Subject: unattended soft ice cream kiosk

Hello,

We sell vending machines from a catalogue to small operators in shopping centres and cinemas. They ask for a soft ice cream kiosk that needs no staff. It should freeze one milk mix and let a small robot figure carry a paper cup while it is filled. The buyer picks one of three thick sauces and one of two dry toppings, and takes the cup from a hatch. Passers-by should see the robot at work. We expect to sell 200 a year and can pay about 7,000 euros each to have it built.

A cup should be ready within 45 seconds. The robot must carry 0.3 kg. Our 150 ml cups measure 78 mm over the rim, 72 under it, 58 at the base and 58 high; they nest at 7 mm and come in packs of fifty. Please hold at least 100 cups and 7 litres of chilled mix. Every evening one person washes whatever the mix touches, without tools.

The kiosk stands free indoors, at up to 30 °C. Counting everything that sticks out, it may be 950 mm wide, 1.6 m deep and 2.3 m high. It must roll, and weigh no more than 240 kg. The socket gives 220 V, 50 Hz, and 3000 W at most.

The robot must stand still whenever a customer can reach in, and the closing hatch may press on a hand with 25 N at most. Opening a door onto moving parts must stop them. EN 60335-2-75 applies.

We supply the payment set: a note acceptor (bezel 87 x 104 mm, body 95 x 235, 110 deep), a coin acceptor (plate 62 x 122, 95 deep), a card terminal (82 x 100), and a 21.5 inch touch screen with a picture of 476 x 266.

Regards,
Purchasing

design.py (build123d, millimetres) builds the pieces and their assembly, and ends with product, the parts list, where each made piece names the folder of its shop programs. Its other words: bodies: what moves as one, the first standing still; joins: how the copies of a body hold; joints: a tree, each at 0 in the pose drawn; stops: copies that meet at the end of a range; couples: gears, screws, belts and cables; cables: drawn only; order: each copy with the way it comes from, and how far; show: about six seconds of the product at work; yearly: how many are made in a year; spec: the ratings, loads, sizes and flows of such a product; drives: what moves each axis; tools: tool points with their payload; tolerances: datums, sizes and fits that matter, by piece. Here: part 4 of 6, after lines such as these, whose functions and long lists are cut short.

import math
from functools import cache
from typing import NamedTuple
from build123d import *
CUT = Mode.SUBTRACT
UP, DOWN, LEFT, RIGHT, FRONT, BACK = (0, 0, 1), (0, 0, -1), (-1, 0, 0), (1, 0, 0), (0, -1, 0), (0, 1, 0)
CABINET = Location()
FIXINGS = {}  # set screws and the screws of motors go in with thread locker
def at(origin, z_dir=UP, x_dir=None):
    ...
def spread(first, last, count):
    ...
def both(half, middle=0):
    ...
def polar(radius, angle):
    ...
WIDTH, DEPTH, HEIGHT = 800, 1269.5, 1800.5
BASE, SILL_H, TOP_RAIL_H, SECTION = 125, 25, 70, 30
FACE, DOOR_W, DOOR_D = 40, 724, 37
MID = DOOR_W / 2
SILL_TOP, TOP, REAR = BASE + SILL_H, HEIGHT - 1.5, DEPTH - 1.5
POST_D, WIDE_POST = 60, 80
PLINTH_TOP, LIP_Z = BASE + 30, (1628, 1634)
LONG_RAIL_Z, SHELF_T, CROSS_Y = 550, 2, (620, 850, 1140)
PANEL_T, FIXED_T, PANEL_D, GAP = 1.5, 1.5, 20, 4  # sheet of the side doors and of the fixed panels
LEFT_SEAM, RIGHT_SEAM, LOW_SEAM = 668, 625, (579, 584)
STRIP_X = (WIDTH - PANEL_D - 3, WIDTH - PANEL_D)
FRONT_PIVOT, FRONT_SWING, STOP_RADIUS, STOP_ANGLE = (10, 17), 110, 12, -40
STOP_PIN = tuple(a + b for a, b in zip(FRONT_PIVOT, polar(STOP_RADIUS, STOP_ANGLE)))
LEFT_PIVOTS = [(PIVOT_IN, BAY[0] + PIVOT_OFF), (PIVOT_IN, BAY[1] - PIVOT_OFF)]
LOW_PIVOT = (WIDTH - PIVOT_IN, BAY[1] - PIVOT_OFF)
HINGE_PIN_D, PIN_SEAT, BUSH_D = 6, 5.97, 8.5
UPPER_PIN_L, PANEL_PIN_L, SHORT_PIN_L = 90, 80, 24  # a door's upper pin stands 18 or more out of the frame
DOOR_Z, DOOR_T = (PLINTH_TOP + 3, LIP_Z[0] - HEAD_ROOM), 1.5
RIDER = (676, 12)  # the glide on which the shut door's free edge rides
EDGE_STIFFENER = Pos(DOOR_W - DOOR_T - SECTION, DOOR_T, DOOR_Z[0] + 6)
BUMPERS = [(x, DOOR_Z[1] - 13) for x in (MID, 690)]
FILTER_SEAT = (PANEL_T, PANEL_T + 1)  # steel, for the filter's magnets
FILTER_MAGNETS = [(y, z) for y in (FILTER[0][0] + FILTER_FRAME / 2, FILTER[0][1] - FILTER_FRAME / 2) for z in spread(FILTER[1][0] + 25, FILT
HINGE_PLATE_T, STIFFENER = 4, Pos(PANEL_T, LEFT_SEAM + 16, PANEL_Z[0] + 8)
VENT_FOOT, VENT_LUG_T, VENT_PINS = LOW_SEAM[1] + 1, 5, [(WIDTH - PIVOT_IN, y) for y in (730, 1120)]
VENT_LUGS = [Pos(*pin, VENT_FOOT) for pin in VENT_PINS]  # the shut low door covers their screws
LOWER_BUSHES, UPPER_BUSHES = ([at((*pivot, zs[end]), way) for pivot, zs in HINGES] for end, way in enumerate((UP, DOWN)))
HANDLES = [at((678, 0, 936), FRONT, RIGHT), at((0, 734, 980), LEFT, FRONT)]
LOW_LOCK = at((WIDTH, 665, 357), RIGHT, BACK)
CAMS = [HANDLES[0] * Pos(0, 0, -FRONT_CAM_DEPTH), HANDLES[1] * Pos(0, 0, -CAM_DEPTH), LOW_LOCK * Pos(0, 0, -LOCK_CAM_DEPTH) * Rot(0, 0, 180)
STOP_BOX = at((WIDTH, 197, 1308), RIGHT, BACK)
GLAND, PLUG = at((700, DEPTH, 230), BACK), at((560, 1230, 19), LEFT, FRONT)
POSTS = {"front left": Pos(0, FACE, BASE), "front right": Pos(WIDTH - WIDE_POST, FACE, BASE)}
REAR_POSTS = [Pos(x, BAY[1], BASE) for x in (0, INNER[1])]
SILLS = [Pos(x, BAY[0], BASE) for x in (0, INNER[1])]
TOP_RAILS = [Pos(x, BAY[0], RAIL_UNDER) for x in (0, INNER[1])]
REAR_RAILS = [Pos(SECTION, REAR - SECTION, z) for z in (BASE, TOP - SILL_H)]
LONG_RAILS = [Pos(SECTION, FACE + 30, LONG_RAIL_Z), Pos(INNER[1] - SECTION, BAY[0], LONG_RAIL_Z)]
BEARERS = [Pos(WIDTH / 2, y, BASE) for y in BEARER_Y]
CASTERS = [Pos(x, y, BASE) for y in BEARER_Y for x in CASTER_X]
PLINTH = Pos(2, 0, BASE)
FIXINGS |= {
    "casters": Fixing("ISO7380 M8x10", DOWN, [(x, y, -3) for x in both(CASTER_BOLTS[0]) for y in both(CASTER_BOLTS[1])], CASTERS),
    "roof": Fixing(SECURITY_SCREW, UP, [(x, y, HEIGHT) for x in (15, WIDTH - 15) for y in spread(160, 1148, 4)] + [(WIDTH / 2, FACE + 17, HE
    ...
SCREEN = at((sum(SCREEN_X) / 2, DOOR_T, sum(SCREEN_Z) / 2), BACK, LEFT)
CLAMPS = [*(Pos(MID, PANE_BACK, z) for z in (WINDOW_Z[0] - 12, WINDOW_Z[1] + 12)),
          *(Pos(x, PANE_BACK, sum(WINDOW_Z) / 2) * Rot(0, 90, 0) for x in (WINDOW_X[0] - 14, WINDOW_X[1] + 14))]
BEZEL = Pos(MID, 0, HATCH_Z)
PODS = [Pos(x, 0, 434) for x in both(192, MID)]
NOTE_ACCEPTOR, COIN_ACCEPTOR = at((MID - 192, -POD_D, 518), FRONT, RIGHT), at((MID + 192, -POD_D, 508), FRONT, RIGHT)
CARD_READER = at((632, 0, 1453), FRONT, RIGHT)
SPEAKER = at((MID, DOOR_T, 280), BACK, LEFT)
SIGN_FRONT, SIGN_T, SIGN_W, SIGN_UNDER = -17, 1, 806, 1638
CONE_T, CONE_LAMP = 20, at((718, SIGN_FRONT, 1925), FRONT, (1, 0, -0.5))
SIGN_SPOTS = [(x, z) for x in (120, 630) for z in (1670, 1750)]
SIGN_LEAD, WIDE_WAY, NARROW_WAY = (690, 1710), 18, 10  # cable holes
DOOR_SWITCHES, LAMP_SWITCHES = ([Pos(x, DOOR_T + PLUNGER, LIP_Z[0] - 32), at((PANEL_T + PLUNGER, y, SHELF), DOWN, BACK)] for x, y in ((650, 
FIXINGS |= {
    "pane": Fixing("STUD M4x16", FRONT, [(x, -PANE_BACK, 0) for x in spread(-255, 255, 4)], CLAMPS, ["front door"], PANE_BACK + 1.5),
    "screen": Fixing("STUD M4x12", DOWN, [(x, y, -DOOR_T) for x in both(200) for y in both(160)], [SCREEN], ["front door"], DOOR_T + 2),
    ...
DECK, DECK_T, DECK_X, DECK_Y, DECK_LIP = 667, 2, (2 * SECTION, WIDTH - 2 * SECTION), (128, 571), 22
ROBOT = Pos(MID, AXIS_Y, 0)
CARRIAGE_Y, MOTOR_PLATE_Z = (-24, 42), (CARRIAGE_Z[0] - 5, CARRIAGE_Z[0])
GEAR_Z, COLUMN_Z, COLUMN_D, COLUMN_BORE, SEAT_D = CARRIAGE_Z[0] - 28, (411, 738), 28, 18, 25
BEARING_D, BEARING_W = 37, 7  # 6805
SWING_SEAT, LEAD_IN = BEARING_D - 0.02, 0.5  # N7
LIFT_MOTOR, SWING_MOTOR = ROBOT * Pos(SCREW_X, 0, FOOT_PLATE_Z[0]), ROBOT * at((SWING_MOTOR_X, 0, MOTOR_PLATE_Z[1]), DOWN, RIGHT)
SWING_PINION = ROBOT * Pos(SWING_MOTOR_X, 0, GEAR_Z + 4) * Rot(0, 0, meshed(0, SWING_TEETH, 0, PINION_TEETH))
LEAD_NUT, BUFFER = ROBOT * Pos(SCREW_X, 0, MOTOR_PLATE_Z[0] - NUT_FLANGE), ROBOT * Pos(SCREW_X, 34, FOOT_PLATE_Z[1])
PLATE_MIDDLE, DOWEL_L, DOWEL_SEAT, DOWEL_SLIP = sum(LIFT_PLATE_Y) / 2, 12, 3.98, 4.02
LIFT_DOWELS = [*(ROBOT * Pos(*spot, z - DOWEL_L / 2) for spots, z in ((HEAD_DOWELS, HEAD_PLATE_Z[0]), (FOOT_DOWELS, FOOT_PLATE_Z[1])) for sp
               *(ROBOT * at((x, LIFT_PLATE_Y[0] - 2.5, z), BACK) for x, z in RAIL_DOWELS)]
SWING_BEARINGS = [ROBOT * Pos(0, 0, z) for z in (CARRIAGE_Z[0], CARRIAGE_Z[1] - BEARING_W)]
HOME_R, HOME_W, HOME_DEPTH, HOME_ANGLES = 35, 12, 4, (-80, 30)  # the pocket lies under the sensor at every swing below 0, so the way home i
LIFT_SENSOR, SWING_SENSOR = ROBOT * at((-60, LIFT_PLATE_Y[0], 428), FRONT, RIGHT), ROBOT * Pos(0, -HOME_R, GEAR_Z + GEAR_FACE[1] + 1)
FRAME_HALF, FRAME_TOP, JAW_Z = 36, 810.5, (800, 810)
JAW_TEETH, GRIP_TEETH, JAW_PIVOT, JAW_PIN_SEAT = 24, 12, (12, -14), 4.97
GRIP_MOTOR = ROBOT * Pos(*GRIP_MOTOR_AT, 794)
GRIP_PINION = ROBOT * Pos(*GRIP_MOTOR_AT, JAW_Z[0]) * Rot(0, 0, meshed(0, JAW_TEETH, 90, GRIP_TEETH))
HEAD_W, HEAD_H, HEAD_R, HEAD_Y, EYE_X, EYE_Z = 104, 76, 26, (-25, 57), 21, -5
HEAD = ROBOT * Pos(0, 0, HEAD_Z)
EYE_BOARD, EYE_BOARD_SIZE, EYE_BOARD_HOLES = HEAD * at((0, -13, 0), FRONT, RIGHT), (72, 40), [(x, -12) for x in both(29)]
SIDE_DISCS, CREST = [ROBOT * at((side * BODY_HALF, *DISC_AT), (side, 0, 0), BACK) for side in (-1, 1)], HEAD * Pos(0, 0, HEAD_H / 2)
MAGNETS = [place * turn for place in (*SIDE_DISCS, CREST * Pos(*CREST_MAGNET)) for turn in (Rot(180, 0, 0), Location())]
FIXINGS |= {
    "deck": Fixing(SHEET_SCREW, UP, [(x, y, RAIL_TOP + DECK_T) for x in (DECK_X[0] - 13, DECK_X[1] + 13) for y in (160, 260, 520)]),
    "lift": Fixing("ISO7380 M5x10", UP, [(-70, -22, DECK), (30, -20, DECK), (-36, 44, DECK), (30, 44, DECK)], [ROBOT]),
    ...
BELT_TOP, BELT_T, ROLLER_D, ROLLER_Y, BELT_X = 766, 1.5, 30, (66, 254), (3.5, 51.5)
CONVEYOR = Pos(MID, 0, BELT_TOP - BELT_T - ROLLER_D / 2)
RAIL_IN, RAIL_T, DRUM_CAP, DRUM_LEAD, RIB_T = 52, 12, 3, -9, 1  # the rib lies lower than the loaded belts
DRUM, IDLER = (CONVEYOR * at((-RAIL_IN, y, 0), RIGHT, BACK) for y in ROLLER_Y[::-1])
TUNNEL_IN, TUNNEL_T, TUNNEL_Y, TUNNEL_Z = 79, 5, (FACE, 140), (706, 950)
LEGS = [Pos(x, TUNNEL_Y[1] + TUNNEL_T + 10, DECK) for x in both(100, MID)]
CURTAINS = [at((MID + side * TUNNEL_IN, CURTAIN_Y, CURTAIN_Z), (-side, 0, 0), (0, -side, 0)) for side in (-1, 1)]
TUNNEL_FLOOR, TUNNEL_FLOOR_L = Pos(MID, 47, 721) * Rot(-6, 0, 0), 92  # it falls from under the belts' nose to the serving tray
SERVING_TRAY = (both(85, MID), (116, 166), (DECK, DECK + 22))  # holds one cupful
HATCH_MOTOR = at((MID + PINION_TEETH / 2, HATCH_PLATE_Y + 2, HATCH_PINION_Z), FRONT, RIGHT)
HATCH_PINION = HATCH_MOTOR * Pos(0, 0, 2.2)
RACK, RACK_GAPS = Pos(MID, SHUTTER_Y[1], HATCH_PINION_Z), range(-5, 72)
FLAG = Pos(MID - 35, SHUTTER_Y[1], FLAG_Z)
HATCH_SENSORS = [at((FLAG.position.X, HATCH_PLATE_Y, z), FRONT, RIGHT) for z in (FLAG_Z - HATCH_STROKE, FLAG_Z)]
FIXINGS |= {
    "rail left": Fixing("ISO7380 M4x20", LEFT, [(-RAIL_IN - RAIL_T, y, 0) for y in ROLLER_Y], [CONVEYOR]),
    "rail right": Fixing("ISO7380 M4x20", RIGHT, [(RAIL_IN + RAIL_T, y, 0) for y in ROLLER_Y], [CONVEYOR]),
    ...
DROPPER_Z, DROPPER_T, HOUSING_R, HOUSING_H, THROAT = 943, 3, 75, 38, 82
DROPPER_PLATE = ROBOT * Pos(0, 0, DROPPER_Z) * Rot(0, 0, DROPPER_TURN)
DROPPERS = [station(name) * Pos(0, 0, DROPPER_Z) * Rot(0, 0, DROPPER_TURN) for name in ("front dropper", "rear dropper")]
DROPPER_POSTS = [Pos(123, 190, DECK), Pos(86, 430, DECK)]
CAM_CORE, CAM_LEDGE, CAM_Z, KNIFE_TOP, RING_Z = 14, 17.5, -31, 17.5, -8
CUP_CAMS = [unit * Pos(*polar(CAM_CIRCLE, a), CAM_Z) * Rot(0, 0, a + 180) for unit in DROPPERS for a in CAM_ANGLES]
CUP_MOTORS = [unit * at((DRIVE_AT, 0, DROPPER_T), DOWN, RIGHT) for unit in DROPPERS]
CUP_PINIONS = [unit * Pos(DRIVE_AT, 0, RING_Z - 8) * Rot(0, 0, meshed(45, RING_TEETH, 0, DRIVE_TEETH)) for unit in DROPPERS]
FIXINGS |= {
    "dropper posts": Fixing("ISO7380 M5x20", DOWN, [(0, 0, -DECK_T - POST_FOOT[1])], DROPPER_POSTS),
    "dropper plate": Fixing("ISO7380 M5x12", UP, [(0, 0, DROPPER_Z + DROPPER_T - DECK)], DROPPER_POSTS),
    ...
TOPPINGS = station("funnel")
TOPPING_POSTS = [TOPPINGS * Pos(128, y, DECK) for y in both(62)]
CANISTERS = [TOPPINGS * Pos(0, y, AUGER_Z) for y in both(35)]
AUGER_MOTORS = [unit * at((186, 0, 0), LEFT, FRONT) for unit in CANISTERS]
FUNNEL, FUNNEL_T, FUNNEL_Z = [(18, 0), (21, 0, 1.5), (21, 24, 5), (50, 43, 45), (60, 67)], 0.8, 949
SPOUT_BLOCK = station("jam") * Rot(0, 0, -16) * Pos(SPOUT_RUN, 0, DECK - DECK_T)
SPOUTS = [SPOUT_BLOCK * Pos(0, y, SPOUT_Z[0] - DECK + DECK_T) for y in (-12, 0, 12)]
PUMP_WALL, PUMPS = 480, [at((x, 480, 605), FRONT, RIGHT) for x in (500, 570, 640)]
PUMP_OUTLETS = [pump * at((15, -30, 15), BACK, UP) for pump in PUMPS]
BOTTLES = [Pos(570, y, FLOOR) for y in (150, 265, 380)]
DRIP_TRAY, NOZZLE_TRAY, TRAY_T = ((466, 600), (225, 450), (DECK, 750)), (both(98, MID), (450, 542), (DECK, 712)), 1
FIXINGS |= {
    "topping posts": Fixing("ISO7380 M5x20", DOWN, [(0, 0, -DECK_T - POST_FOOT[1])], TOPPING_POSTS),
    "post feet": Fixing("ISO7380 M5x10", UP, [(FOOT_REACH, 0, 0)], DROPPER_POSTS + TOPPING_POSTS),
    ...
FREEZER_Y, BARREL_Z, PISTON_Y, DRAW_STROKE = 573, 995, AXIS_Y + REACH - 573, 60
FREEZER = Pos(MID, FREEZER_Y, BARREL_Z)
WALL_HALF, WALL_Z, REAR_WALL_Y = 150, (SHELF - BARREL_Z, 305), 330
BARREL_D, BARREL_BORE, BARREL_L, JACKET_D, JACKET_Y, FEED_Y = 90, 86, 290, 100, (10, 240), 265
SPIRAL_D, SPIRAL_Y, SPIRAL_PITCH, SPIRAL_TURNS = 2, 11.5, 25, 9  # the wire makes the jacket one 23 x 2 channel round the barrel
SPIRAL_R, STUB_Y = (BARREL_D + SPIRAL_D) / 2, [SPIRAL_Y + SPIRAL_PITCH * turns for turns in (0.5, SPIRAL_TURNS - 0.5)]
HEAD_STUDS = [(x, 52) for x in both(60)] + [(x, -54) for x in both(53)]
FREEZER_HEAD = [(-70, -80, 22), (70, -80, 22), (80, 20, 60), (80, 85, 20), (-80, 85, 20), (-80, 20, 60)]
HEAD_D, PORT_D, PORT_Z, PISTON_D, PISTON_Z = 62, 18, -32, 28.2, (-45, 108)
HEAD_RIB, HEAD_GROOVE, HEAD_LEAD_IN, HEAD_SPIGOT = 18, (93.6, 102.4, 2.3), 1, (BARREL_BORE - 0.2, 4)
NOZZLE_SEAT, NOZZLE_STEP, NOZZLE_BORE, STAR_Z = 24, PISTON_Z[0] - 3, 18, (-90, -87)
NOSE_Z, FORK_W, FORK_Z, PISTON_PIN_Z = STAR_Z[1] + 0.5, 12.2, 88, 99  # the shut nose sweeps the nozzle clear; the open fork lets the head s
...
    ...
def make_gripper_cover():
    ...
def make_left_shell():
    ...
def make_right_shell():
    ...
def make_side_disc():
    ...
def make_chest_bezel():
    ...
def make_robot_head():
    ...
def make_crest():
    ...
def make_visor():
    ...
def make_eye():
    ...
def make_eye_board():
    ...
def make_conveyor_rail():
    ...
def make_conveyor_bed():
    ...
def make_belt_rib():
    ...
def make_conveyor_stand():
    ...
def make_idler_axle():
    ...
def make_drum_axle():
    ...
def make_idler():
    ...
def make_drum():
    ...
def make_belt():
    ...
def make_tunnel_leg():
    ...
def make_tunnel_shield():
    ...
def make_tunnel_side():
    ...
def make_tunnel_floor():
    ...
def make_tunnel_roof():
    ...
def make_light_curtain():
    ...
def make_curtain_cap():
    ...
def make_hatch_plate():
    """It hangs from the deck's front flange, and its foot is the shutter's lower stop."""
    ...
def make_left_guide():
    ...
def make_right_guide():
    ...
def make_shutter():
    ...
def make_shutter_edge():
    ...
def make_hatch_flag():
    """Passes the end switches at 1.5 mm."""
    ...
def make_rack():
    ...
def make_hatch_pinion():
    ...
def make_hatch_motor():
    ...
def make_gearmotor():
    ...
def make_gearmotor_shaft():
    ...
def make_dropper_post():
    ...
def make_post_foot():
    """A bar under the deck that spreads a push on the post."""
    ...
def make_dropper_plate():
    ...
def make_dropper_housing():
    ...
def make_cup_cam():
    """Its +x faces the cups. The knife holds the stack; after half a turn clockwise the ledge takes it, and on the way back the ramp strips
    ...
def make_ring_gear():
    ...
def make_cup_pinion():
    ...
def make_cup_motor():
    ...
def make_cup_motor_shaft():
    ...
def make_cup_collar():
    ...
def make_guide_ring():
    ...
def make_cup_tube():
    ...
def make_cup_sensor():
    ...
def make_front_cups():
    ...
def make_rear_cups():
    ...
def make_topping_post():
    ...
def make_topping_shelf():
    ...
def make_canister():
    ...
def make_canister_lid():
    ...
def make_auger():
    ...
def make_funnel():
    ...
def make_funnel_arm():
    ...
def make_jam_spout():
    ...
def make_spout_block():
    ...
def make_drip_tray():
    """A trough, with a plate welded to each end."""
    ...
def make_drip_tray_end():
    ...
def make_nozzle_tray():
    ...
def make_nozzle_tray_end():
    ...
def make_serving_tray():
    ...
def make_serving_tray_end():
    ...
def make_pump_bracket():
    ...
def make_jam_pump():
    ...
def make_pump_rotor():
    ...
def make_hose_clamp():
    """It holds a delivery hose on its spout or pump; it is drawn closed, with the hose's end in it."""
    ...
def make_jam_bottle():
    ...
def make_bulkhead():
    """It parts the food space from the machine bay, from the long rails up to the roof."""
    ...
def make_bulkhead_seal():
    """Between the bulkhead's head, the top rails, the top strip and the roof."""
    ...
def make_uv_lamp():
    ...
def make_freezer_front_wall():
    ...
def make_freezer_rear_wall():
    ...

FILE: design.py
def make_barrel():
    with BuildPart() as part:
        prism(disc(BARREL_D) - disc(BARREL_BORE), "y", (0, BARREL_L))
        rod(20, "z", (0, BARREL_D), (0, FEED_Y), mode=CUT)
    return part.part


def barrel_flange_outline():
    return oblong(both(98), both(70), 12)


def make_barrel_flange():
    with BuildPart() as part:
        prism(barrel_flange_outline() - disc(BARREL_D + 0.3), "y", (2, JACKET_Y[0]))
        tapped("barrel flange", place=FREEZER, through=12)
        tapped("head studs", place=FREEZER, through=92)
    return part.part


def wound(section, radius, pitch, turns):
    """Sweeps a section, which lies in a plane through z, along a right-handed helix."""
    sweep(Plane.XZ * Pos(radius, 0) * section, Helix(pitch, pitch * turns, radius, mode=Mode.PRIVATE), is_frenet=True)


def make_jacket_spiral():
    with BuildPart() as part:
        wound(disc(SPIRAL_D), SPIRAL_R, SPIRAL_PITCH, SPIRAL_TURNS)
    return part.part


def make_jacket():
    """It goes over the spiral hot, and shrinks onto it."""
    with BuildPart() as part:
        prism(disc(JACKET_D) - disc(JACKET_D - 6), "y", JACKET_Y)
        rod(8.1, "z", (-JACKET_D, 0), *((0, y) for y in STUB_Y), mode=CUT)
    return part.part


def make_jacket_ring():
    return make_ring(BARREL_D + 0.3, JACKET_D, 3)


def make_refrigerant_stub():
    return make_ring(6, 8, 45)


def casing_section():
    return [(-CASING_HALF, CASING_Z[1]), (-CASING_HALF, CASING_Z[0], 10), (CASING_HALF, CASING_Z[0], 10), (CASING_HALF, CASING_Z[1])]


def casing_pipes():
    """Where the refrigerant stubs, the coil's tails and the drain leave the casing."""
    return [*((0, y) for y in STUB_Y), *((x, COIL_TAIL[0]) for x in COIL_X[::3]), (0, DRAIN_Y)]


def make_cold_casing():
    with BuildPart() as part:
        prism(strip(casing_section(), CASING_T), "y", (2, REAR_WALL_Y))
        rod(12, "z", (CASING_Z[0], CASING_Z[0] + 2), *casing_pipes(), mode=CUT)
    return part.part


def make_insulation():
    """Foam that is poured round barrel, hopper and coil, 24 to 80 thick; it is drawn round their envelopes."""
    with BuildPart() as part:
        inside = [(x - math.copysign(CASING_T, x), max(z, CASING_Z[0] + CASING_T), *r) for x, z, *r in casing_section()]
        prism(outline(inside), "y", (2, REAR_WALL_Y))
        prism(outline(hopper_section()), "y", (HOPPER_Y[0] - HOPPER_T, HOPPER_Y[1] + HOPPER_T), CUT)
        prism(barrel_flange_outline(), "y", (2, JACKET_Y[0]), CUT)
        rod(JACKET_D, "y", (2, BARREL_L + CAP_STEP), mode=CUT)
        rod(REGISTER_D, "y", (BARREL_L + CAP_STEP, REAR_WALL_Y), mode=CUT)
        rod(20, "z", (0, HOPPER_Z), (0, FEED_Y), mode=CUT)
        reach = COIL_X[-1] + LINE_D
        block(both(reach), (COIL_Y[0] - COIL_R - LINE_D / 2, COIL_TAIL[0] + LINE_D), (HOPPER_Z - LINE_D, HOPPER_Z + HOPPER_R), CUT)
        for x in COIL_X[::3]:
            block(both(LINE_D / 2, x), (COIL_TAIL[0] - COIL_R, COIL_TAIL[0] + LINE_D), (COIL_Z - COIL_R, COIL_Z), CUT)
        rod(DRAIN_D, "z", (CASING_Z[0], COIL_Z), *casing_pipes()[2:4], mode=CUT)
        rod(DRAIN_D, "z", (CASING_Z[0], 0), *casing_pipes(), mode=CUT)
        for name in ("actuator bracket", "bulkhead", "top plate front"):
            bores(name, FREEZER, 4.4, (0, 14))
    return part.part


def make_feed_pipe():
    return make_ring(17, 20, HOPPER_Z + HOPPER_T - BARREL_D / 2 + 2)


def make_rear_cap():
    """The seal runs on its flat front; what leaks past drains from its chamber; its rim centres the reducer."""
    with BuildPart() as part:
        turned(REAR_CAP)
        rod(DRAIN_D + 0.2, "y", (0, REGISTER_D), (0, DRAIN_Y - BARREL_L), mode=CUT)
    return part.part


def make_drain_pipe():
    return make_ring(DRAIN_D - 2, DRAIN_D, 60)


def v_ring(shaft, outside, width):
    """A slip-on face seal; its lip, at z = 0, is drawn 0.3 into what it runs on."""
    with BuildPart() as part:
        turned([(outside / 2 - 0.8, -0.3), (outside / 2, -0.3), (shaft / 2 + 1.8, 0.4 * width), (outside / 2, 0.45 * width), (outside / 2 - 1, width),
                (shaft / 2 - 0.2, width), (shaft / 2 - 0.2, 0.35 * width)])
    return part.part


def make_shaft_seal():
    return v_ring(JOURNAL_D, 33, BARREL_L - CORE_Y[1])


def make_beater_shaft():
    with BuildPart() as part:
        turned(BEATER_SHAFT, "y")
        for side in (-1, 1):
            block(both(JOURNAL_D), TANG_Y, (side * TANG_T / 2, side * JOURNAL_D), CUT)
        with Locations(*(FREEZER.inverse() * place * Pos(0, 0, BEATER_PIN_Z[0] - 0.5) for place in BEATER_PINS + BEATER_SPOKES)):
            Cylinder(BEATER_PIN_D / 2, CORE_D / 2, align=(Align.CENTER, Align.CENTER, Align.MIN), mode=CUT)
    return part.part


def make_beater_pin():
    with BuildPart() as part:
        rod(BEATER_PIN_D, "z", BEATER_PIN_Z)
    return part.part


def make_beater_spoke():
    with BuildPart() as part:
        rod(BEATER_PIN_D, "z", (BEATER_PIN_Z[0], HELIX_R - FLIGHT[0] / 2 - 0.2))
    return part.part


def make_beater_helix():
    with BuildPart() as part:
        wound(oblong(both(FLIGHT[0] / 2), both(FLIGHT[1] / 2)), HELIX_R, HELIX_PITCH, HELIX_TURNS)
    return part.part


def make_scraper():
    """Its edge leads, and it floats 1.5 mm on its pins."""
    with BuildPart() as part:
        prism(outline([(-7, SCRAPER_FOOT), (5, SCRAPER_FOOT), (9, 42), (7.5, 42.2), (-7, 40.5)]), "y", both(SCRAPER_L / 2))
        rod(BEATER_PIN_D + 0.2, "z", (SCRAPER_FOOT, BEATER_PIN_Z[1] + 1.5), *((0, y) for y in SCRAPER_PINS), mode=CUT)
    return part.part


def make_scraper_spring():
    wire, outside, _ = SCRAPER_SPRING
    return make_ring(outside - 2 * wire, outside, SCRAPER_FOOT - CORE_D / 2)


def make_beater_drive():
    with BuildPart() as part:
        face, box = DRIVE_FACE, both(43, WORM_Y)
        turned([(REGISTER_D / 2, face), (80, face), (80, face + FLANGE_T), (50, face + FLANGE_T), (50, box[0]), (40, box[0]), (40, face + 5), (REGISTER_D / 2, face + 5)], "y")
        prism(oblong((-60, 86), both(62), 14) - disc(40.2), "y", box)
        rod(70.2, "y", both(10.1, WORM_Y), mode=CUT)
        rod(80, "z", (-72, -62), (50, WORM_Y))
        rod(120, "z", (-84, -72), (50, WORM_Y))
        rod(150, "z", (-320, -84), (50, WORM_Y))
        block((15, 85), (WORM_Y + 66, WORM_Y + 110), (-190, -110))
        clearance("reducer", place=FREEZER)
    return part.part


def make_beater_drive_shaft():
    with BuildPart() as part:
        rod(40, "y", HOLLOW_Y)
        rod(70, "y", both(10, WORM_Y))
        prism(disc(HOLLOW_D + 0.02) + oblong(both(KEY_W / 2 + 0.02), (0, KEY_Z[1] + 0.3)), "y", HOLLOW_Y, CUT)
    return part.part


def key_outline():
    return oblong(both(KEY_W / 2), KEY_Y, KEY_W / 2)


def make_drive_socket():
    """It stays in the reducer; the beater's tang slides out of it for washing."""
    with BuildPart() as part:
        turned(DRIVE_SOCKET, "y")
        block(both(SOCKET_D), (SOCKET_Y[0], SOCKET_SLOT[1]), both(SOCKET_SLOT[0] / 2), CUT)
        prism(key_outline(), "z", KEY_Z, CUT)
        tapped("drive socket", place=FREEZER)
    return part.part


def make_drive_key():
    with BuildPart() as part:
        prism(key_outline(), "z", KEY_Z)
    return part.part


def rib_outline():
    return oblong(both(26), (-80, 85), 8)


def make_freezer_head():
    with BuildPart() as part:
        prism(outline(FREEZER_HEAD), "y", (-HEAD_D, 0))
        prism(rib_outline(), "y", (-HEAD_D - HEAD_RIB, -HEAD_D))
        r, high = HEAD_SPIGOT[0] / 2, HEAD_SPIGOT[1]
        turned([(0, 0), (r, 0), (r, high - LEAD_IN), (r - LEAD_IN, high), (0, high)], "y")
        rod(NOZZLE_SEAT, "z", (-80, NOZZLE_STEP), (0, PISTON_Y), mode=CUT)
        bore_seat(PISTON_D, 85 - NOZZLE_STEP, at((0, PISTON_Y, 85)), HEAD_LEAD_IN)
        rod(PORT_D, "y", (PISTON_Y, HEAD_SPIGOT[1]), (0, PORT_Z), mode=CUT)
        rod(12, "y", (-12, HEAD_SPIGOT[1]), mode=CUT)
        prism(disc(HEAD_GROOVE[1]) - disc(HEAD_GROOVE[0]), "y", (-HEAD_GROOVE[2], 0), CUT)
        clearance("head studs", place=FREEZER)
    return part.part


def make_hand_nut():
    with BuildPart() as part:
        rod(18, "z", (0, 14))
        prism(outline([(*polar(24 if k % 2 else 14, 36 * k + 18), 7 if k % 2 else 4) for k in range(10)]), "z", (14, 28))
        rod(8, "z", (0, 21), mode=CUT)
    return part.part


def make_piston():
    with BuildPart() as part:
        turned(PISTON_PROFILE)
        block(both(FORK_W / 2), both(11), (FORK_Z, PISTON_Z[1]), CUT)
        rod(5.1, "x", both(11), (0, PISTON_PIN_Z), mode=CUT)
    return part.part


def make_piston_pin():
    with BuildPart() as part:
        turned([(0, -4), (4, -4), (4, 0), (2.5, 0), (2.5, 20), (2.9, 20), (2.2, 24), (0, 24)])
    return part.part

def make_nozzle():
    with BuildPart() as part:
        turned(NOZZLE)
        prism(outline(NOZZLE_STAR), "z", STAR_Z, CUT)
    return part.part


def make_actuator_bracket():
    with BuildPart() as part:
        folded(both(40), (-76, 0), (190 - BRACKET_T, 275), BRACKET_T, "bottom", back=0)
        rod(13, "z", (190 - BRACKET_T, 190), (0, PISTON_Y), mode=CUT)
        clearance("actuator", place=FREEZER)
        slots = [oblong(both(2.3, x), both(3.8, z), 2.3) for x, _, z in FIXINGS["actuator bracket"].points]  # they set the end switch to the shut piston
        prism(Sketch(slots), "y", (-BRACKET_T, 0), CUT)
    return part.part


def make_draw_actuator():
    with BuildPart() as part:
        rod(36, "z", (-130, 0))
        rod(12.06, "z", (-50 - DRAW_STROKE, 0), mode=CUT)
        tapped("actuator", place=ACTUATOR)
    return part.part


def make_actuator_rod():
    with BuildPart() as part:
        rod(12, "z", (FORK_Z + 0.1, 240))
        rod(5.8, "x", both(7), (0, PISTON_PIN_Z), mode=CUT)
    return part.part


def hopper_section():
    return [(-HOPPER_HALF, WALL_Z[1]), (-HOPPER_HALF, HOPPER_Z, HOPPER_R), (HOPPER_HALF, HOPPER_Z, HOPPER_R), (HOPPER_HALF, WALL_Z[1])]


def make_hopper():
    with BuildPart() as part:
        prism(strip(hopper_section(), HOPPER_T), "y", HOPPER_Y)
        rod(20.2, "z", (HOPPER_Z, HOPPER_Z + 2), (0, FEED_Y), mode=CUT)
    return part.part


def make_hopper_end():
    with BuildPart() as part:
        prism(outline(hopper_section()), "y", (0, HOPPER_T))
    return part.part


def make_hopper_coil():
    """Four legs under the hopper's floor, and a tail down from each outer one."""
    (a, b, c, d), front, back, start = COIL_X, COIL_Y[0] - COIL_R, COIL_Y[1] + COIL_R, COIL_TAIL[0] - COIL_R
    legs = course([(a, start), *((x, y, COIL_R) for x, y in ((a, front), (b, front), (b, back), (c, back), (c, front), (d, front))), (d, start)])
    tail = course([COIL_TAIL, (COIL_TAIL[0], COIL_Z, COIL_R), (start, COIL_Z)])
    with BuildPart() as part:
        path = Wire([*(Pos(0, 0, COIL_Z) * edge for edge in legs), *(Plane.YZ.offset(x) * edge for x in (a, d) for edge in tail)])
        sweep(Plane(path @ 0, z_dir=path % 0) * (disc(LINE_D) - disc(LINE_D - 2)), path)
    return part.part


def make_freezer_top():
    with BuildPart() as part:
        prism(oblong(both(WALL_HALF), (2, REAR_WALL_Y + 40), 4) - oblong(both(HOPPER_HALF - HOPPER_T), HOPPER_Y, 2), "z", TOP_PLATE_Z)
        clearance("top plate front", "top plate rear", place=FREEZER)
        tapped("bridge", place=FREEZER, through=2)
    return part.part


def make_hopper_bridge():
    with BuildPart() as part:
        prism(oblong(both(BRIDGE_HALF), BRIDGE_Y, 1) - disc(9, (0, 95)) - disc(NARROW_WAY, PROBE_WAY), "z", (TOP_PLATE_Z[1], BRIDGE_TOP))
        clearance("bridge", "agitator motor", "level probe", place=FREEZER)
    return part.part


def make_hopper_lid():
    """Two studs locate it, and their knurled nuts draw it onto the bridge and its seal."""
    with BuildPart() as part:
        folded(both(BRIDGE_HALF), LID_Y, (BRIDGE_TOP, BRIDGE_TOP + 20), LID_T, "bottom", left=0, right=0)
        clearance("bridge", place=FREEZER)
    return part.part


def make_lid_seal():
    """It lies over the studs and lifts off for washing; the lid squeezes it by a fifth."""
    with BuildPart() as part:
        prism(oblong(both(BRIDGE_HALF - 2), (BRIDGE_Y[1], LID_Y[1]), 1) - oblong(both(HOPPER_HALF), HOPPER_Y, 2), "z", (TOP_PLATE_Z[1], TOP_PLATE_Z[1] + LID_SEAL_T))
        clearance("bridge", place=FREEZER)
    return part.part


def make_lid_foam():
    with BuildPart() as part:
        prism(oblong(both(HOPPER_HALF + 5), LID_Y, 3), "z", (BRIDGE_TOP + LID_T, BRIDGE_TOP + LID_T + 10))
    return part.part


def make_agitator_seal():
    return v_ring(12, 18, 4.5)


def make_agitator_shaft():
    with BuildPart() as part:
        turned(AGITATOR_SHAFT)
        tapped("agitator", place=AGITATOR_MOTOR, through=7)
    return part.part


def make_agitator_paddle():
    with BuildPart() as part:
        prism(outline([(*polar(r, 90 * k + a), 3) for k in range(4) for r, a in ((44, -14), (44, 14), (16, 45))]), "z", (0, 2))
    return part.part


def make_level_probe():
    with BuildPart() as part:
        rod(14, "z", (0, 14))
        rod(4, "z", (14, 165))
        tapped("level probe", place=LEVEL_PROBE)
    return part.part


def make_air_tube():
    with BuildPart() as part:
        turned(AIR_TUBE)
        rod(3.5, "x", (0, 12), (0, 10), mode=CUT)
    return part.part


def make_air_riser():
    """Lifts the air tube's mouth above 8 L of mix."""
    return make_ring(12, 15, 110)


def make_compressor():
    with BuildPart() as part:
        turned([(0, 12), (72, 12, 25), (72, 262, 55), (0, 262)])
        prism(oblong(both(97), both(47), 10), "z", (8, 12))
        rod(22, "z", (0, 8), *((x, y) for x in both(85) for y in both(35)))
        block(both(30), (60, 105), (90, 170))
        rod(8, "x", (0, 90), (15, 150))
        *spot, inlet = ACCUMULATOR
        rod(60, "z", (inlet - 170, inlet - 15), spot)
        rod(12, "z", (52, inlet), spot)
        rod(10, "y", (spot[1], 0), (0, 60))
        block(both(12), (spot[1], 0), (170, 185))
        clearance("compressor", place=COMPRESSOR)
    return part.part


def condenser_rim(foot=0):
    return oblong(both(228), (foot, 440)) - oblong(both(208), (-1, 420))


def make_condenser():
    half = CONDENSER_HALF
    with BuildPart() as part:
        prism(oblong(both(208), (0, 420)) - oblong(both(200), (8, 412)), "x", both(half))
        prism(oblong(both(208), (0, 420)) - disc(300, (0, 212)), "x", (-half, 8 - half))
        prism(Sketch([oblong((10 - half, half), both(1.5, y)) for y in spread(-190, 190, 33)]), "z", (8, 412))
        prism(condenser_rim(), "x", (half - 2, half))
        block(both(half), both(236), (0, 2))
        clearance("condenser", place=CONDENSER)
        tapped("fan", place=CONDENSER)
    return part.part


def make_condenser_seal():
    """Closes the gap to the vent panel, so that the fan's hot air can only leave; the middle strip closes its foot."""
    with BuildPart() as part:
        prism(condenser_rim(29), "x", (CONDENSER_HALF, WIDTH - FIXED_T - CONDENSER.position.X))
    return part.part


def make_condensate_pan():
    with BuildPart() as part:  # Gastronorm 1/3, 40 deep
        prism(oblong(both(162.5), both(88), 18), "z", (39.2, 40))
        prism(oblong(both(150), both(76), 25), "z", (0, 40))
        prism(oblong(both(149.2), both(75.2), 24.2), "z", (0.8, 40), CUT)
    return part.part


def make_fan():
    with BuildPart() as part:
        prism(oblong(both(165), both(165), 12) - disc(300), "z", (0, 2))
        prism(disc(304) - disc(300), "z", (2, 62))
        for d in range(100, 300, 24):
            prism(disc(d + 4) - disc(d - 4), "z", (60, 62))
        block(both(151), both(4), (60, 62))
        block(both(4), both(151), (60, 62))
        rod(90, "z", (44, 80))
        rod(10.06, "z", (44, 70), mode=CUT)
        clearance("fan", place=FAN)
    return part.part


def make_fan_wheel():
    with BuildPart() as part:
        rod(80, "z", (8, 43))
        rod(10, "z", (43, 69.9))
        for k in range(5):
            extrude(Rot(0, 0, 72 * k) * Pos(0, 0, 26) * Rot(25, 0, 0) * outline([(30, -14), (142, -36, 14), (142, 36, 14), (30, 14)]), 1.5)
    return part.part


def make_drier():
    with BuildPart() as part:
        block(both(10), both(12), (0, 12))
        rod(40, "y", both(40), (0, 30))
        rod(8, "y", both(55), (0, 30))
        tapped("valves", place=DRIER)
    return part.part


def line_valve(head_d, head_h):
    """A body on a bracket, with a solder port at each end, and its power head, coil or spring case."""
    with BuildPart() as part:
        block(both(12), both(14), (0, 44))
        rod(8, "y", both(35), (0, 30))
        rod(head_d, "z", (44, 44 + head_h))
        tapped("valves", place=DRIER)
    return part.part


def make_expansion_valve():
    return line_valve(44, 10)


def make_solenoid_valve():
    return line_valve(32, 40)


def make_pressure_regulator():
    return line_valve(28, 70)


def make_bypass_valve():
    return line_valve(28, 70)


def make_pressure_switch():
    with BuildPart() as part:
        prism(oblong(both(25), both(30), 4), "z", (0, 44))
        tapped("valves", place=DRIER)
    return part.part


# ---------------------------------------------------------------- electrics


def entry_outline(grown):
    return oblong(both(69.5 + grown), both(34 + grown), 8 + grown)


def make_electrical_box():
    with BuildPart() as part:
        folded((0, BOX_SIZE[0]), (0, BOX_SIZE[1]), (0, BOX_SIZE[2]), BOX_T, "bottom", left=BOX_LIP, right=BOX_LIP, front=0, back=0)
        prism(Pos(*ENTRY_AT) * entry_outline(0), "x", (0, BOX_SIZE[0]), CUT)
        clearance("electrical box", "supply", "inverter", "relay", "mains block", "drivers", "grip driver", "draw backup", place=BOX)
        tapped("din rail", "box cover", place=BOX)
        tapped("earth", place=BOX, through=3)
        bores("boards", BOX, 4.2, (8, 10))
    return part.part


def make_box_cover():
    with BuildPart() as part:
        slots = [oblong(both(2.5, u), both(20, v), 2.5) for u in spread(60, 400, 18) for v in (70, 350)]
        prism(oblong((0, BOX_SIZE[0]), (COVER_FOOT, BOX_SIZE[1]), 3) - slots, "z", (BOX_SIZE[2], BOX_SIZE[2] + BOX_T))
        clearance("box cover", place=BOX)
    return part.part


def make_entry_plate():
    """Each cable pierces a membrane of its own, which grips it; the membranes are drawn open."""
    with BuildPart() as part:
        prism(entry_outline(3), "z", (0, 2))
        prism(entry_outline(0), "z", (-BOX_T, 0))
        loft([Pos(0, 0, -BOX_T) * entry_outline(0.8), Pos(0, 0, -4) * entry_outline(-0.6)])
        rod(9.2, "z", (-4, 2), *((v - ENTRY_AT[0], w - ENTRY_AT[1]) for v in ENTRY_ROWS for w in ENTRY_COLUMNS), mode=CUT)
    return part.part


def make_din_rail():
    with BuildPart() as part:  # EN 60715 top hat, 35 x 7.5
        prism(strip([(-17.5, 6.5), (-13.5, 6.5, 0.3), (-13.5, 0, 0.3), (13.5, 0, 0.3), (13.5, 6.5, 0.3), (17.5, 6.5)], 1), "x", both(DIN_L / 2))
        clearance("din rail", place=DIN_RAIL)
    return part.part


def rail_device(wide, high, deep):
    """A housing that snaps over the lips of the rail, with its terminal steps."""
    with BuildPart() as part:
        steps = [(-high / 2, 3), (high / 2, 3), (high / 2, deep - 22), (22.5, deep - 22), (22.5, deep), (-22.5, deep), (-22.5, deep - 22), (-high / 2, deep - 22)]
        prism(outline(steps) - oblong(both(16.9), (2, 7.5)) - oblong(both(17.55), (6.45, 7.5)), "x", both(wide / 2))
    return part.part


def make_breaker():
    return rail_device(36, 84, 72)


def make_contactor():
    return rail_device(45, 78, 86)


def make_safety_relay():
    return rail_device(22.5, 96, 110)


def make_plc():
    return rail_device(130, 90, 80)


def make_terminals():
    return rail_device(30, 56, 48)


def wall_device(size, fixing, place):
    with BuildPart() as part:
        block(both(size[0] / 2), both(size[1] / 2), (0, size[2]))
        prism(Sketch([oblong(both(size[0] / 2 - 8), both(1.5, y)) for y in spread(-size[1] / 4, size[1] / 4, 7)]), "z", (size[2] - 2, size[2]), CUT)
        tapped(fixing, place=place)
    return part.part


def make_power_supply():
    return wall_device((215, 115, 30), "supply", SUPPLY)


def make_inverter():
    return wall_device((75, 145, 105), "inverter", INVERTER)


def make_mains_terminal():
    with BuildPart() as part:
        prism(oblong(both(18), both(12), 2), "z", (0, 18))
        tapped("mains block", place=MAINS_BLOCK)
    return part.part


def make_compressor_relay():
    return wall_device((58, 45, 28), "relay", RELAY)


def make_stepper_driver():
    return wall_device((76, 116, 34), "drivers", DRIVERS[0])


def make_grip_driver():
    return wall_device((60, 45, 20), "grip driver", GRIP_DRIVER)


def make_draw_backup():
    return wall_device((70, 45, 35), "draw backup", DRAW_BACKUP)


def make_grommet(name):
    hole, sheet = GROMMET_SIZES[name]
    r = hole / 2
    with BuildPart() as part:
        turned([(r - 2, -sheet - 2.5), (r - 0.6, -sheet - 2.5), (r + 0.8, -sheet), (r, -sheet), (r, 0), (r + 1.5, 0), (r + 1.5, 1.5), (r - 2, 1.5, 1)])
    return part.part


def make_bridge_board():
    with BuildPart() as part:
        prism(oblong(both(BOARD_SIZE[0] / 2), both(BOARD_SIZE[1] / 2)), "z", (0, 1.6))
        rod(3.2, "z", (0, 1.6), *BOARD_HOLES, mode=CUT)
    return part.part


def copies(piece, places):
    return [place * piece for place in places]


if __name__ == "__main__":
    assembly = Compound(children=[
        POSTS["front left"] * make_front_left_post(),  # Front left post-1
        POSTS["front right"] * make_front_right_post(),  # Front right post-1
        *copies(make_rear_post(), REAR_POSTS),  # Rear post
        SILLS[0] * make_left_sill(),  # Left sill-1
        SILLS[1] * make_right_sill(),  # Right sill-1
        TOP_RAILS[0] * make_left_top_rail(),  # Left top rail-1
        TOP_RAILS[1] * make_right_top_rail(),  # Right top rail-1
        *copies(make_rear_rail(), REAR_RAILS),  # Rear rail
        Pos(SECTION, FACE, BASE) * make_front_sill(),  # Front sill-1
        PLINTH * make_plinth(),  # Plinth-1
        *copies(make_plinth_cap(), [Pos(x, 0, BASE) for x in (0, DOOR_W - 2)]),  # Plinth cap
        *copies(make_caster_bearer(), BEARERS),  # Caster bearer
        CABINET * make_floor_pan(),  # Floor pan-1
        LONG_RAILS[0] * make_left_long_rail(),  # Left long rail-1
        LONG_RAILS[1] * make_right_long_rail(),  # Right long rail-1
        *copies(make_cross_tube(), [Pos(2 * SECTION, y, LONG_RAIL_Z) for y in CROSS_Y]),  # Cross tube
        CABINET * make_freezer_shelf(),  # Freezer shelf-1
        CABINET * make_header(),  # Header-1
        Pos(0, 0, LIP_Z[0]) * make_header_lip(),  # Header lip-1
        Pos(*LOW_PIVOT, LOW_SEAM[0]) * make_hinge_lug(),  # Hinge lug-1
        *copies(make_panel_lug(), VENT_LUGS),  # Panel lug
        CABINET * make_left_mullion(),  # Left mullion-1
        Pos(STRIP_X[0], RIGHT_SEAM, SILL_TOP + 30) * make_right_mullion(),  # Right mullion-1
        CABINET * make_bottom_strip(),  # Bottom strip-1
        CABINET * make_top_strip(),  # Top strip-1
        CABINET * make_middle_strip(),  # Middle strip-1
        Pos(WIDTH - WIDE_POST, 0, HANDLES[0].position.Z) * make_keeper(),  # Keeper-1
        *copies(make_caster(), CASTERS),  # Caster
        CABINET * make_roof(),  # Roof-1
        CABINET * make_rear_panel(),  # Rear panel-1
        CABINET * make_left_front_door(),  # Left front door-1
        CABINET * make_left_rear_door(),  # Left rear door-1
        STIFFENER * make_door_stiffener(),  # Door stiffener-1
        CABINET * make_front_strip(),  # Front strip-1
        CABINET * make_rear_strip(),  # Rear strip-1
        CABINET * make_filter_seat(),  # Filter seat-1
        CABINET * make_air_filter(),  # Air filter-1
        CABINET * make_left_chamber_seal(),  # Left chamber seal-1
        CABINET * make_right_chamber_seal(),  # Right chamber seal-1
        CABINET * make_tall_panel(),  # Tall panel-1
        CABINET * make_vent_panel(),  # Vent panel-1
        *copies(make_clinch_nut(), [lug * Pos(0, 0, FIXED_T) for lug in VENT_LUGS]),  # Clinch nut
        CABINET * make_low_door(),  # Low door-1
        *copies(make_hinge_bush(), LOWER_BUSHES),  # Hinge bush
        *copies(make_upper_bush(), UPPER_BUSHES),  # Upper bush
        Pos(*RIDER, DOOR_Z[0]) * make_door_glide(),  # Door glide-1
        *copies(make_dowel(HINGE_PIN_D, 40), [Pos(*p, BASE) for p in (FRONT_PIVOT, STOP_PIN, *LEFT_PIVOTS, LOW_PIVOT)]),  # Lower hinge pin
        *copies(make_dowel(HINGE_PIN_D, UPPER_PIN_L), [Pos(*p, TOP - UPPER_PIN_L) for p in LEFT_PIVOTS]),  # Upper hinge pin
        *copies(make_dowel(HINGE_PIN_D, PANEL_PIN_L), [Pos(*p, TOP - PANEL_PIN_L) for p in VENT_PINS]),  # Panel pin
        *copies(make_dowel(HINGE_PIN_D, SHORT_PIN_L), [Pos(*FRONT_PIVOT, LIP_Z[1] - SHORT_PIN_L), Pos(*LOW_PIVOT, LOW_SEAM[1] - SHORT_PIN_L)]),  # Short hinge pin
        *copies(make_handle_plate(), HANDLES),  # Handle plate
        HANDLES[0] * make_front_lever(),  # Front lever-1
        HANDLES[1] * make_handle_lever(),  # Handle lever-1
        LOW_LOCK * make_lock_body(),  # Lock body-1
        LOW_LOCK * make_lock_plug(),  # Lock plug-1
        *copies(make_latch_cam(), CAMS),  # Latch cam
        STOP_BOX * make_stop_box(),  # Stop box-1
        STOP_BOX * make_stop_glass(),  # Stop glass-1
        GLAND * make_gland(),  # Gland-1
        GLAND * Pos(0, 0, -6.5) * make_gland_nut(),  # Gland nut-1
        PLUG * make_mains_plug(),  # Mains plug-1
        CABINET * make_front_door(),  # Front door-1
        CABINET * make_hinge_plate(),  # Hinge plate-1
        EDGE_STIFFENER * make_edge_stiffener(),  # Edge stiffener-1
        CABINET * make_door_gasket(),  # Door gasket-1
        CABINET * make_apron_seal(),  # Apron seal-1
        *copies(make_door_bumper(), [at((x, DOOR_D, z), FRONT) for x, z in BUMPERS]),  # Door bumper
        *copies(make_door_switch(), DOOR_SWITCHES),  # Door switch
        *copies(make_door_switch(), LAMP_SWITCHES),  # Lamp switch
        *copies(make_pod_rim(), PODS),  # Pod rim
        PODS[0] * make_note_pod_face(),  # Note pod face-1
        PODS[1] * make_coin_pod_face(),  # Coin pod face-1
        NOTE_ACCEPTOR * make_note_acceptor(),  # Note acceptor-1
        COIN_ACCEPTOR * make_coin_acceptor(),  # Coin acceptor-1
        PODS[1] * make_coin_box(),  # Coin box-1
        CARD_READER * make_card_reader_base(),  # Card reader base-1
        CARD_READER * make_card_reader(),  # Card reader-1
        CARD_READER * make_card_display(),  # Card display-1
        SCREEN * make_touch_screen(),  # Touch screen-1
        SCREEN * make_computer(),  # Computer-1
        SPEAKER * make_speaker(),  # Speaker-1
        CABINET * make_window_pane(),  # Window pane-1
        *copies(make_pane_clamp(), CLAMPS),  # Pane clamp
        BEZEL * make_hatch_bezel(),  # Hatch bezel-1
        BEZEL * make_hatch_sleeve(),  # Hatch sleeve-1
        BEZEL * make_bezel_inlay(),  # Bezel inlay-1
        BEZEL * make_bezel_back(),  # Bezel back-1
        CABINET * make_sign_rim(),  # Sign rim-1
        CABINET * make_sign_face(),  # Sign face-1
        CABINET * make_sign_back(),  # Sign back-1
        *copies(make_sign_post(), [at((x, FACE - SIGN_T, z), FRONT) for x, z in SIGN_SPOTS]),  # Sign post
        CABINET * make_cone_light(),  # Cone light-1
        CONE_LAMP * make_cone_lamp(),  # Cone lamp-1
        SWING_MOTOR * make_stepper(),  # Stepper-1
        SWING_PINION * at((0, 0, MOTOR_PLATE_Z[1] - GEAR_Z - 4), DOWN, LEFT) * make_stepper_shaft(),  # Stepper shaft-1
        *copies(make_sensor(), [LIFT_SENSOR, *HATCH_SENSORS]),  # Sensor
        SWING_SENSOR * make_swing_sensor(),  # Swing sensor-1
        ROBOT * Pos(0, -HOME_R, MOTOR_PLATE_Z[1]) * make_sensor_nut(),  # Sensor nut-1
        CABINET * make_deck(),  # Deck-1
        CABINET * make_apron(),  # Apron-1
        ROBOT * make_lift_plate(),  # Lift plate-1
        ROBOT * make_lift_head(),  # Lift head-1
        ROBOT * make_lift_foot(),  # Lift foot-1

        *copies(make_dowel(4, DOWEL_L), LIFT_DOWELS),  # Lift dowel
        ROBOT * make_lift_rail(),  # Lift rail-1
        ROBOT * make_lift_block(),  # Lift block-1
        ROBOT * make_carriage(),  # Carriage-1
        ROBOT * make_motor_plate(),  # Motor plate-1
        ROBOT * make_lift_flag(),  # Lift flag-1
        LIFT_MOTOR * make_lift_motor(),  # Lift motor-1
        LIFT_MOTOR * make_lead_screw(),  # Lead screw-1
        LEAD_NUT * make_lead_nut(),  # Lead nut-1
        BUFFER * make_buffer(),  # Buffer-1
        *copies(make_ring(28.9, BEARING_D, BEARING_W), SWING_BEARINGS),  # Swing bearing outer
        *copies(make_ring(SEAT_D, 28.8, BEARING_W), SWING_BEARINGS),  # Swing bearing inner
        SWING_BEARINGS[0] * Pos(0, 0, BEARING_W) * make_bearing_spacer(),  # Bearing spacer-1
        ROBOT * Pos(0, 0, COLUMN_Z[0]) * make_column(),  # Column-1
        ROBOT * Pos(0, 0, GEAR_Z) * make_swing_gear(),  # Swing gear-1
        SWING_PINION * make_swing_pinion(),  # Swing pinion-1
        ROBOT * Pos(0, 0, DECK) * make_deck_bush(),  # Deck bush-1
        ROBOT * make_robot_foot(),  # Robot foot-1
        ROBOT * make_gripper_frame(),  # Gripper frame-1
        *copies(make_dowel(5, 24), [ROBOT * Pos(x, JAW_PIVOT[1], FRAME_TOP + 2 - 24) for x in both(JAW_PIVOT[0])]),  # Jaw pin
        ROBOT * Pos(-JAW_PIVOT[0], JAW_PIVOT[1], 0) * make_left_jaw(),  # Left jaw-1
        ROBOT * Pos(*JAW_PIVOT, 0) * make_right_jaw(),  # Right jaw-1
        GRIP_PINION * make_grip_pinion(),  # Grip pinion-1
        GRIP_MOTOR * make_grip_motor(),  # Grip motor-1
        GRIP_MOTOR * Rot(0, 0, 180) * make_grip_motor_shaft(),  # Grip motor shaft-1
        ROBOT * make_gripper_cover(),  # Gripper cover-1
        ROBOT * make_left_shell(),  # Left shell-1
        ROBOT * make_right_shell(),  # Right shell-1
        *copies(make_side_disc(), SIDE_DISCS),  # Side disc
        ROBOT * make_chest_bezel(),  # Chest bezel-1
        HEAD * make_robot_head(),  # Robot head-1
        CREST * make_crest(),  # Crest-1
        *copies(make_magnet(), MAGNETS + [at((FILTER_SEAT[1], *spot), RIGHT) for spot in FILTER_MAGNETS]),  # Magnet
        HEAD * make_visor(),  # Visor-1
        *copies(make_eye(), [HEAD * Pos(x, HEAD_Y[0], EYE_Z) for x in both(EYE_X)]),  # Eye
        EYE_BOARD * make_eye_board(),  # Eye board-1
        *copies(make_conveyor_rail(), [CONVEYOR * Pos(x, 0, 0) for x in (-RAIL_IN - RAIL_T, RAIL_IN)]),  # Conveyor rail
        CONVEYOR * make_conveyor_bed(),  # Conveyor bed-1
        CONVEYOR * Pos(0, 0, ROLLER_D / 2 - 0.2) * make_belt_rib(),  # Belt rib-1
        CABINET * make_conveyor_stand(),  # Conveyor stand-1
        IDLER * make_idler_axle(),  # Idler axle-1
        DRUM * make_drum_axle(),  # Drum axle-1
        IDLER * make_idler(),  # Idler-1
        DRUM * Pos(0, 0, DRUM_CAP) * make_drum(),  # Drum-1
        *copies(make_belt(), [CONVEYOR * Pos(x, 0, 0) for x in (-BELT_X[1], BELT_X[0])]),  # Belt
        *copies(make_tunnel_leg(), LEGS),  # Tunnel leg
        CABINET * make_tunnel_shield(),  # Tunnel shield-1
        *copies(make_tunnel_side(), [Pos(x, 0, 0) for x in (MID - TUNNEL_IN - TUNNEL_T, MID + TUNNEL_IN)]),  # Tunnel side
        Pos(MID, 0, TUNNEL_Z[1]) * make_tunnel_roof(),  # Tunnel roof-1
        TUNNEL_FLOOR * make_tunnel_floor(),  # Tunnel floor-1
        CABINET * make_serving_tray(),  # Serving tray-1
        *copies(make_serving_tray_end(), [Pos(x, 0, 0) for x in (SERVING_TRAY[0][0], SERVING_TRAY[0][1] - TRAY_T)]),  # Serving tray end
        *copies(make_light_curtain(), CURTAINS),  # Light curtain
        *copies(make_curtain_cap(), [place * Rot(0, 0, turn) for place in CURTAINS for turn in (0, 180)]),  # Curtain cap
        CABINET * make_hatch_plate(),  # Hatch plate-1
        Pos(MID, 0, 0) * make_left_guide(),  # Left guide-1
        Pos(MID, 0, 0) * make_right_guide(),  # Right guide-1
        Pos(MID, 0, 0) * make_shutter(),  # Shutter-1
        Pos(MID, 0, 0) * make_shutter_edge(),  # Shutter edge-1
        FLAG * make_hatch_flag(),  # Hatch flag-1
        RACK * make_rack(),  # Rack-1
        HATCH_PINION * make_hatch_pinion(),  # Hatch pinion-1
        HATCH_MOTOR * make_hatch_motor(),  # Hatch motor-1
        *copies(make_gearmotor(), [*AUGER_MOTORS, AGITATOR_MOTOR]),  # Gearmotor
        HATCH_MOTOR * Rot(0, 0, 180) * make_gearmotor_shaft(),  # Hatch motor shaft-1
        *copies(make_gearmotor_shaft(), [*AUGER_MOTORS, AGITATOR_MOTOR]),  # Gearmotor shaft
        *copies(make_dropper_post(), DROPPER_POSTS),  # Dropper post
        *copies(make_post_foot(), DROPPER_POSTS + TOPPING_POSTS),  # Post foot
        DROPPER_PLATE * make_dropper_plate(),  # Dropper plate-1
        *copies(make_dropper_housing(), DROPPERS),  # Dropper housing
        *copies(make_cup_cam(), CUP_CAMS),  # Cup cam
        *copies(make_ring_gear(), [unit * Pos(0, 0, RING_Z) * Rot(0, 0, 45) for unit in DROPPERS]),  # Ring gear
        *copies(make_cup_pinion(), CUP_PINIONS),  # Cup pinion
        *copies(make_cup_motor(), CUP_MOTORS),  # Cup motor
        *copies(make_cup_motor_shaft(), [place * at((0, 0, DROPPER_T - RING_Z + 8), DOWN, LEFT) for place in CUP_PINIONS]),  # Cup motor shaft
        *copies(make_cup_collar(), DROPPERS),  # Cup collar
        *copies(make_guide_ring(), [unit * Pos(0, 0, -HOUSING_H - 20) for unit in DROPPERS]),  # Guide ring
        *copies(make_cup_tube(), [unit * Pos(0, 0, 11) for unit in DROPPERS]),  # Cup tube
        *copies(make_cup_sensor(), [unit * Pos(0, 0, 32) * Rot(0, 0, 115) for unit in DROPPERS[:1]] + [DROPPERS[1] * Pos(0, 0, 32) * Rot(0, 0, -115)]),  # Cup sensor
        DROPPERS[0] * Pos(0, 0, CAM_Z + KNIFE_TOP) * make_front_cups(),  # Front cups-1
        DROPPERS[1] * Pos(0, 0, CAM_Z + KNIFE_TOP) * make_rear_cups(),  # Rear cups-1
        *copies(make_topping_post(), TOPPING_POSTS),  # Topping post
        TOPPINGS * make_topping_shelf(),  # Topping shelf-1
        *copies(make_canister(), CANISTERS),  # Canister
        *copies(make_canister_lid(), CANISTERS),  # Canister lid
        *copies(make_auger(), AUGER_MOTORS),  # Auger
        TOPPINGS * Pos(0, 0, FUNNEL_Z) * make_funnel(),  # Funnel-1
        TOPPINGS * make_funnel_arm(),  # Funnel arm-1
        *copies(make_jam_spout(), SPOUTS),  # Jam spout
        SPOUT_BLOCK * make_spout_block(),  # Spout block-1
        CABINET * make_drip_tray(),  # Drip tray-1
        *copies(make_drip_tray_end(), [Pos(0, y, 0) for y in (DRIP_TRAY[1][0], DRIP_TRAY[1][1] - TRAY_T)]),  # Drip tray end
        CABINET * make_nozzle_tray(),  # Nozzle tray-1
        *copies(make_nozzle_tray_end(), [Pos(x, 0, 0) for x in (NOZZLE_TRAY[0][0], NOZZLE_TRAY[0][1] - TRAY_T)]),  # Nozzle tray end
        CABINET * make_pump_bracket(),  # Pump bracket-1
        *copies(make_jam_pump(), PUMPS),  # Jam pump
        *copies(make_pump_rotor(), PUMPS),  # Pump rotor
        *copies(make_hose_clamp(), SPOUTS + PUMP_OUTLETS),  # Hose clamp
        *copies(make_jam_bottle(), BOTTLES),  # Jam bottle
        CABINET * make_bulkhead(),  # Bulkhead-1
        CABINET * make_bulkhead_seal(),  # Bulkhead seal-1
        UV_LAMP * make_uv_lamp(),  # UV lamp-1
        FREEZER * make_freezer_front_wall(),  # Freezer front wall-1
        NOZZLE_SENSOR * make_sensor(),  # Nozzle sensor-1
        FREEZER * make_freezer_rear_wall(),  # Freezer rear wall-1
        FREEZER * make_barrel(),  # Barrel-1
        FREEZER * make_barrel_flange(),  # Barrel flange-1
        FREEZER * at((0, SPIRAL_Y, 0), BACK, DOWN) * make_jacket_spiral(),  # Jacket spiral-1
        FREEZER * make_jacket(),  # Jacket-1
        FREEZER * at((0, JACKET_Y[1], 0), BACK) * make_jacket_ring(),  # Jacket ring-1
        *copies(make_refrigerant_stub(), [FREEZER * at((0, y, 3 - JACKET_D / 2), DOWN) for y in STUB_Y]),  # Refrigerant stub
        FREEZER * make_cold_casing(),  # Cold casing-1
        FREEZER * make_insulation(),  # Insulation-1
        FREEZER * Pos(0, FEED_Y, BARREL_D / 2 - 2) * make_feed_pipe(),  # Feed pipe-1
        FREEZER * at((0, BARREL_L, 0), BACK, RIGHT) * make_rear_cap(),  # Rear cap-1
        FREEZER * at((0, DRAIN_Y, -40), DOWN) * make_drain_pipe(),  # Drain pipe-1
        FREEZER * at((0, BARREL_L, 0), FRONT) * make_shaft_seal(),  # Shaft seal-1
        FREEZER * make_beater_shaft(),  # Beater shaft-1
        *copies(make_beater_pin(), BEATER_PINS),  # Beater pin
        *copies(make_beater_spoke(), BEATER_SPOKES),  # Beater spoke
        FREEZER * at((0, HELIX_Y, 0), BACK, UP) * make_beater_helix(),  # Beater helix-1
        *copies(make_scraper(), SCRAPERS),  # Scraper
        *copies(make_scraper_spring(), [place * Pos(0, 0, CORE_D / 2) for place in BEATER_PINS]),  # Scraper spring
        FREEZER * make_beater_drive(),  # Beater drive-1
        FREEZER * make_beater_drive_shaft(),  # Beater drive shaft-1
        FREEZER * make_drive_socket(),  # Drive socket-1
        FREEZER * make_drive_key(),  # Drive key-1
        FREEZER * at((0, HOLLOW_Y[1], 0), BACK) * make_ring(8.4, 32, 2.5),  # Socket washer-1
        FREEZER * make_freezer_head(),  # Freezer head-1
        FREEZER * at((0, -0.9, 0), BACK) * make_o_ring(95, 3),  # Head seal-1
        *copies(make_hand_nut(), [FREEZER * at((x, -HEAD_D, z), FRONT) for x, z in HEAD_STUDS]),  # Hand nut
        PISTON * make_piston(),  # Piston-1
        PISTON * Pos(0, 0, PISTON_GROOVES[0]) * make_o_ring(13, 3),  # Nose seal-1
        PISTON * Pos(0, 0, PISTON_GROOVES[1]) * make_o_ring(23, 3),  # Piston seal-1
        PISTON * at((-10, 0, PISTON_PIN_Z), RIGHT) * make_piston_pin(),  # Piston pin-1
        PISTON * make_nozzle(),  # Nozzle-1
        FREEZER * make_actuator_bracket(),  # Actuator bracket-1
        ACTUATOR * make_draw_actuator(),  # Draw actuator-1
        PISTON * make_actuator_rod(),  # Actuator rod-1
        FREEZER * make_hopper(),  # Hopper-1
        *copies(make_hopper_end(), [FREEZER * Pos(0, y, 0) for y in (HOPPER_Y[0] - HOPPER_T, HOPPER_Y[1])]),  # Hopper end
        FREEZER * make_hopper_coil(),  # Hopper coil-1
        FREEZER * make_freezer_top(),  # Freezer top-1
        FREEZER * make_hopper_bridge(),  # Hopper bridge-1
        *copies(make_knurled_nut(), [FREEZER * Pos(*spot, z) for spots, z in ((BRIDGE_STUDS, BRIDGE_TOP), (LID_STUDS, BRIDGE_TOP + LID_T)) for spot in spots]),  # Knurled nut
        FREEZER * make_hopper_lid(),  # Hopper lid-1
        FREEZER * make_lid_seal(),  # Lid seal-1
        FREEZER * make_lid_foam(),  # Lid foam-1
        AGITATOR_MOTOR * make_agitator_shaft(),  # Agitator shaft-1
        AGITATOR_MOTOR * Pos(0, 0, 2) * make_agitator_seal(),  # Agitator seal-1
        AGITATOR_MOTOR * Pos(0, 0, AGITATOR_L) * make_agitator_paddle(),  # Agitator paddle-1
        LEVEL_PROBE * make_level_probe(),  # Level probe-1
        FREEZER * Pos(0, FEED_Y, HOPPER_Z + HOPPER_T) * make_air_tube(),  # Air tube-1
        FREEZER * Pos(0, FEED_Y, HOPPER_Z + HOPPER_T + AIR_TUBE[-1][1]) * make_air_riser(),  # Air riser-1
        COMPRESSOR * make_compressor(),  # Compressor-1
        CONDENSER * make_condenser(),  # Condenser-1
        CONDENSER * make_condenser_seal(),  # Condenser seal-1
        CONDENSATE_PAN * make_condensate_pan(),  # Condensate pan-1
        FAN * make_fan(),  # Fan-1
        FAN * make_fan_wheel(),  # Fan wheel-1
        DRIER * make_drier(),  # Drier-1
        *copies(make_solenoid_valve(), SOLENOIDS),  # Solenoid valve
        *copies(make_expansion_valve(), EXPANSION_VALVES),  # Expansion valve
        REGULATOR * make_pressure_regulator(),  # Pressure regulator-1
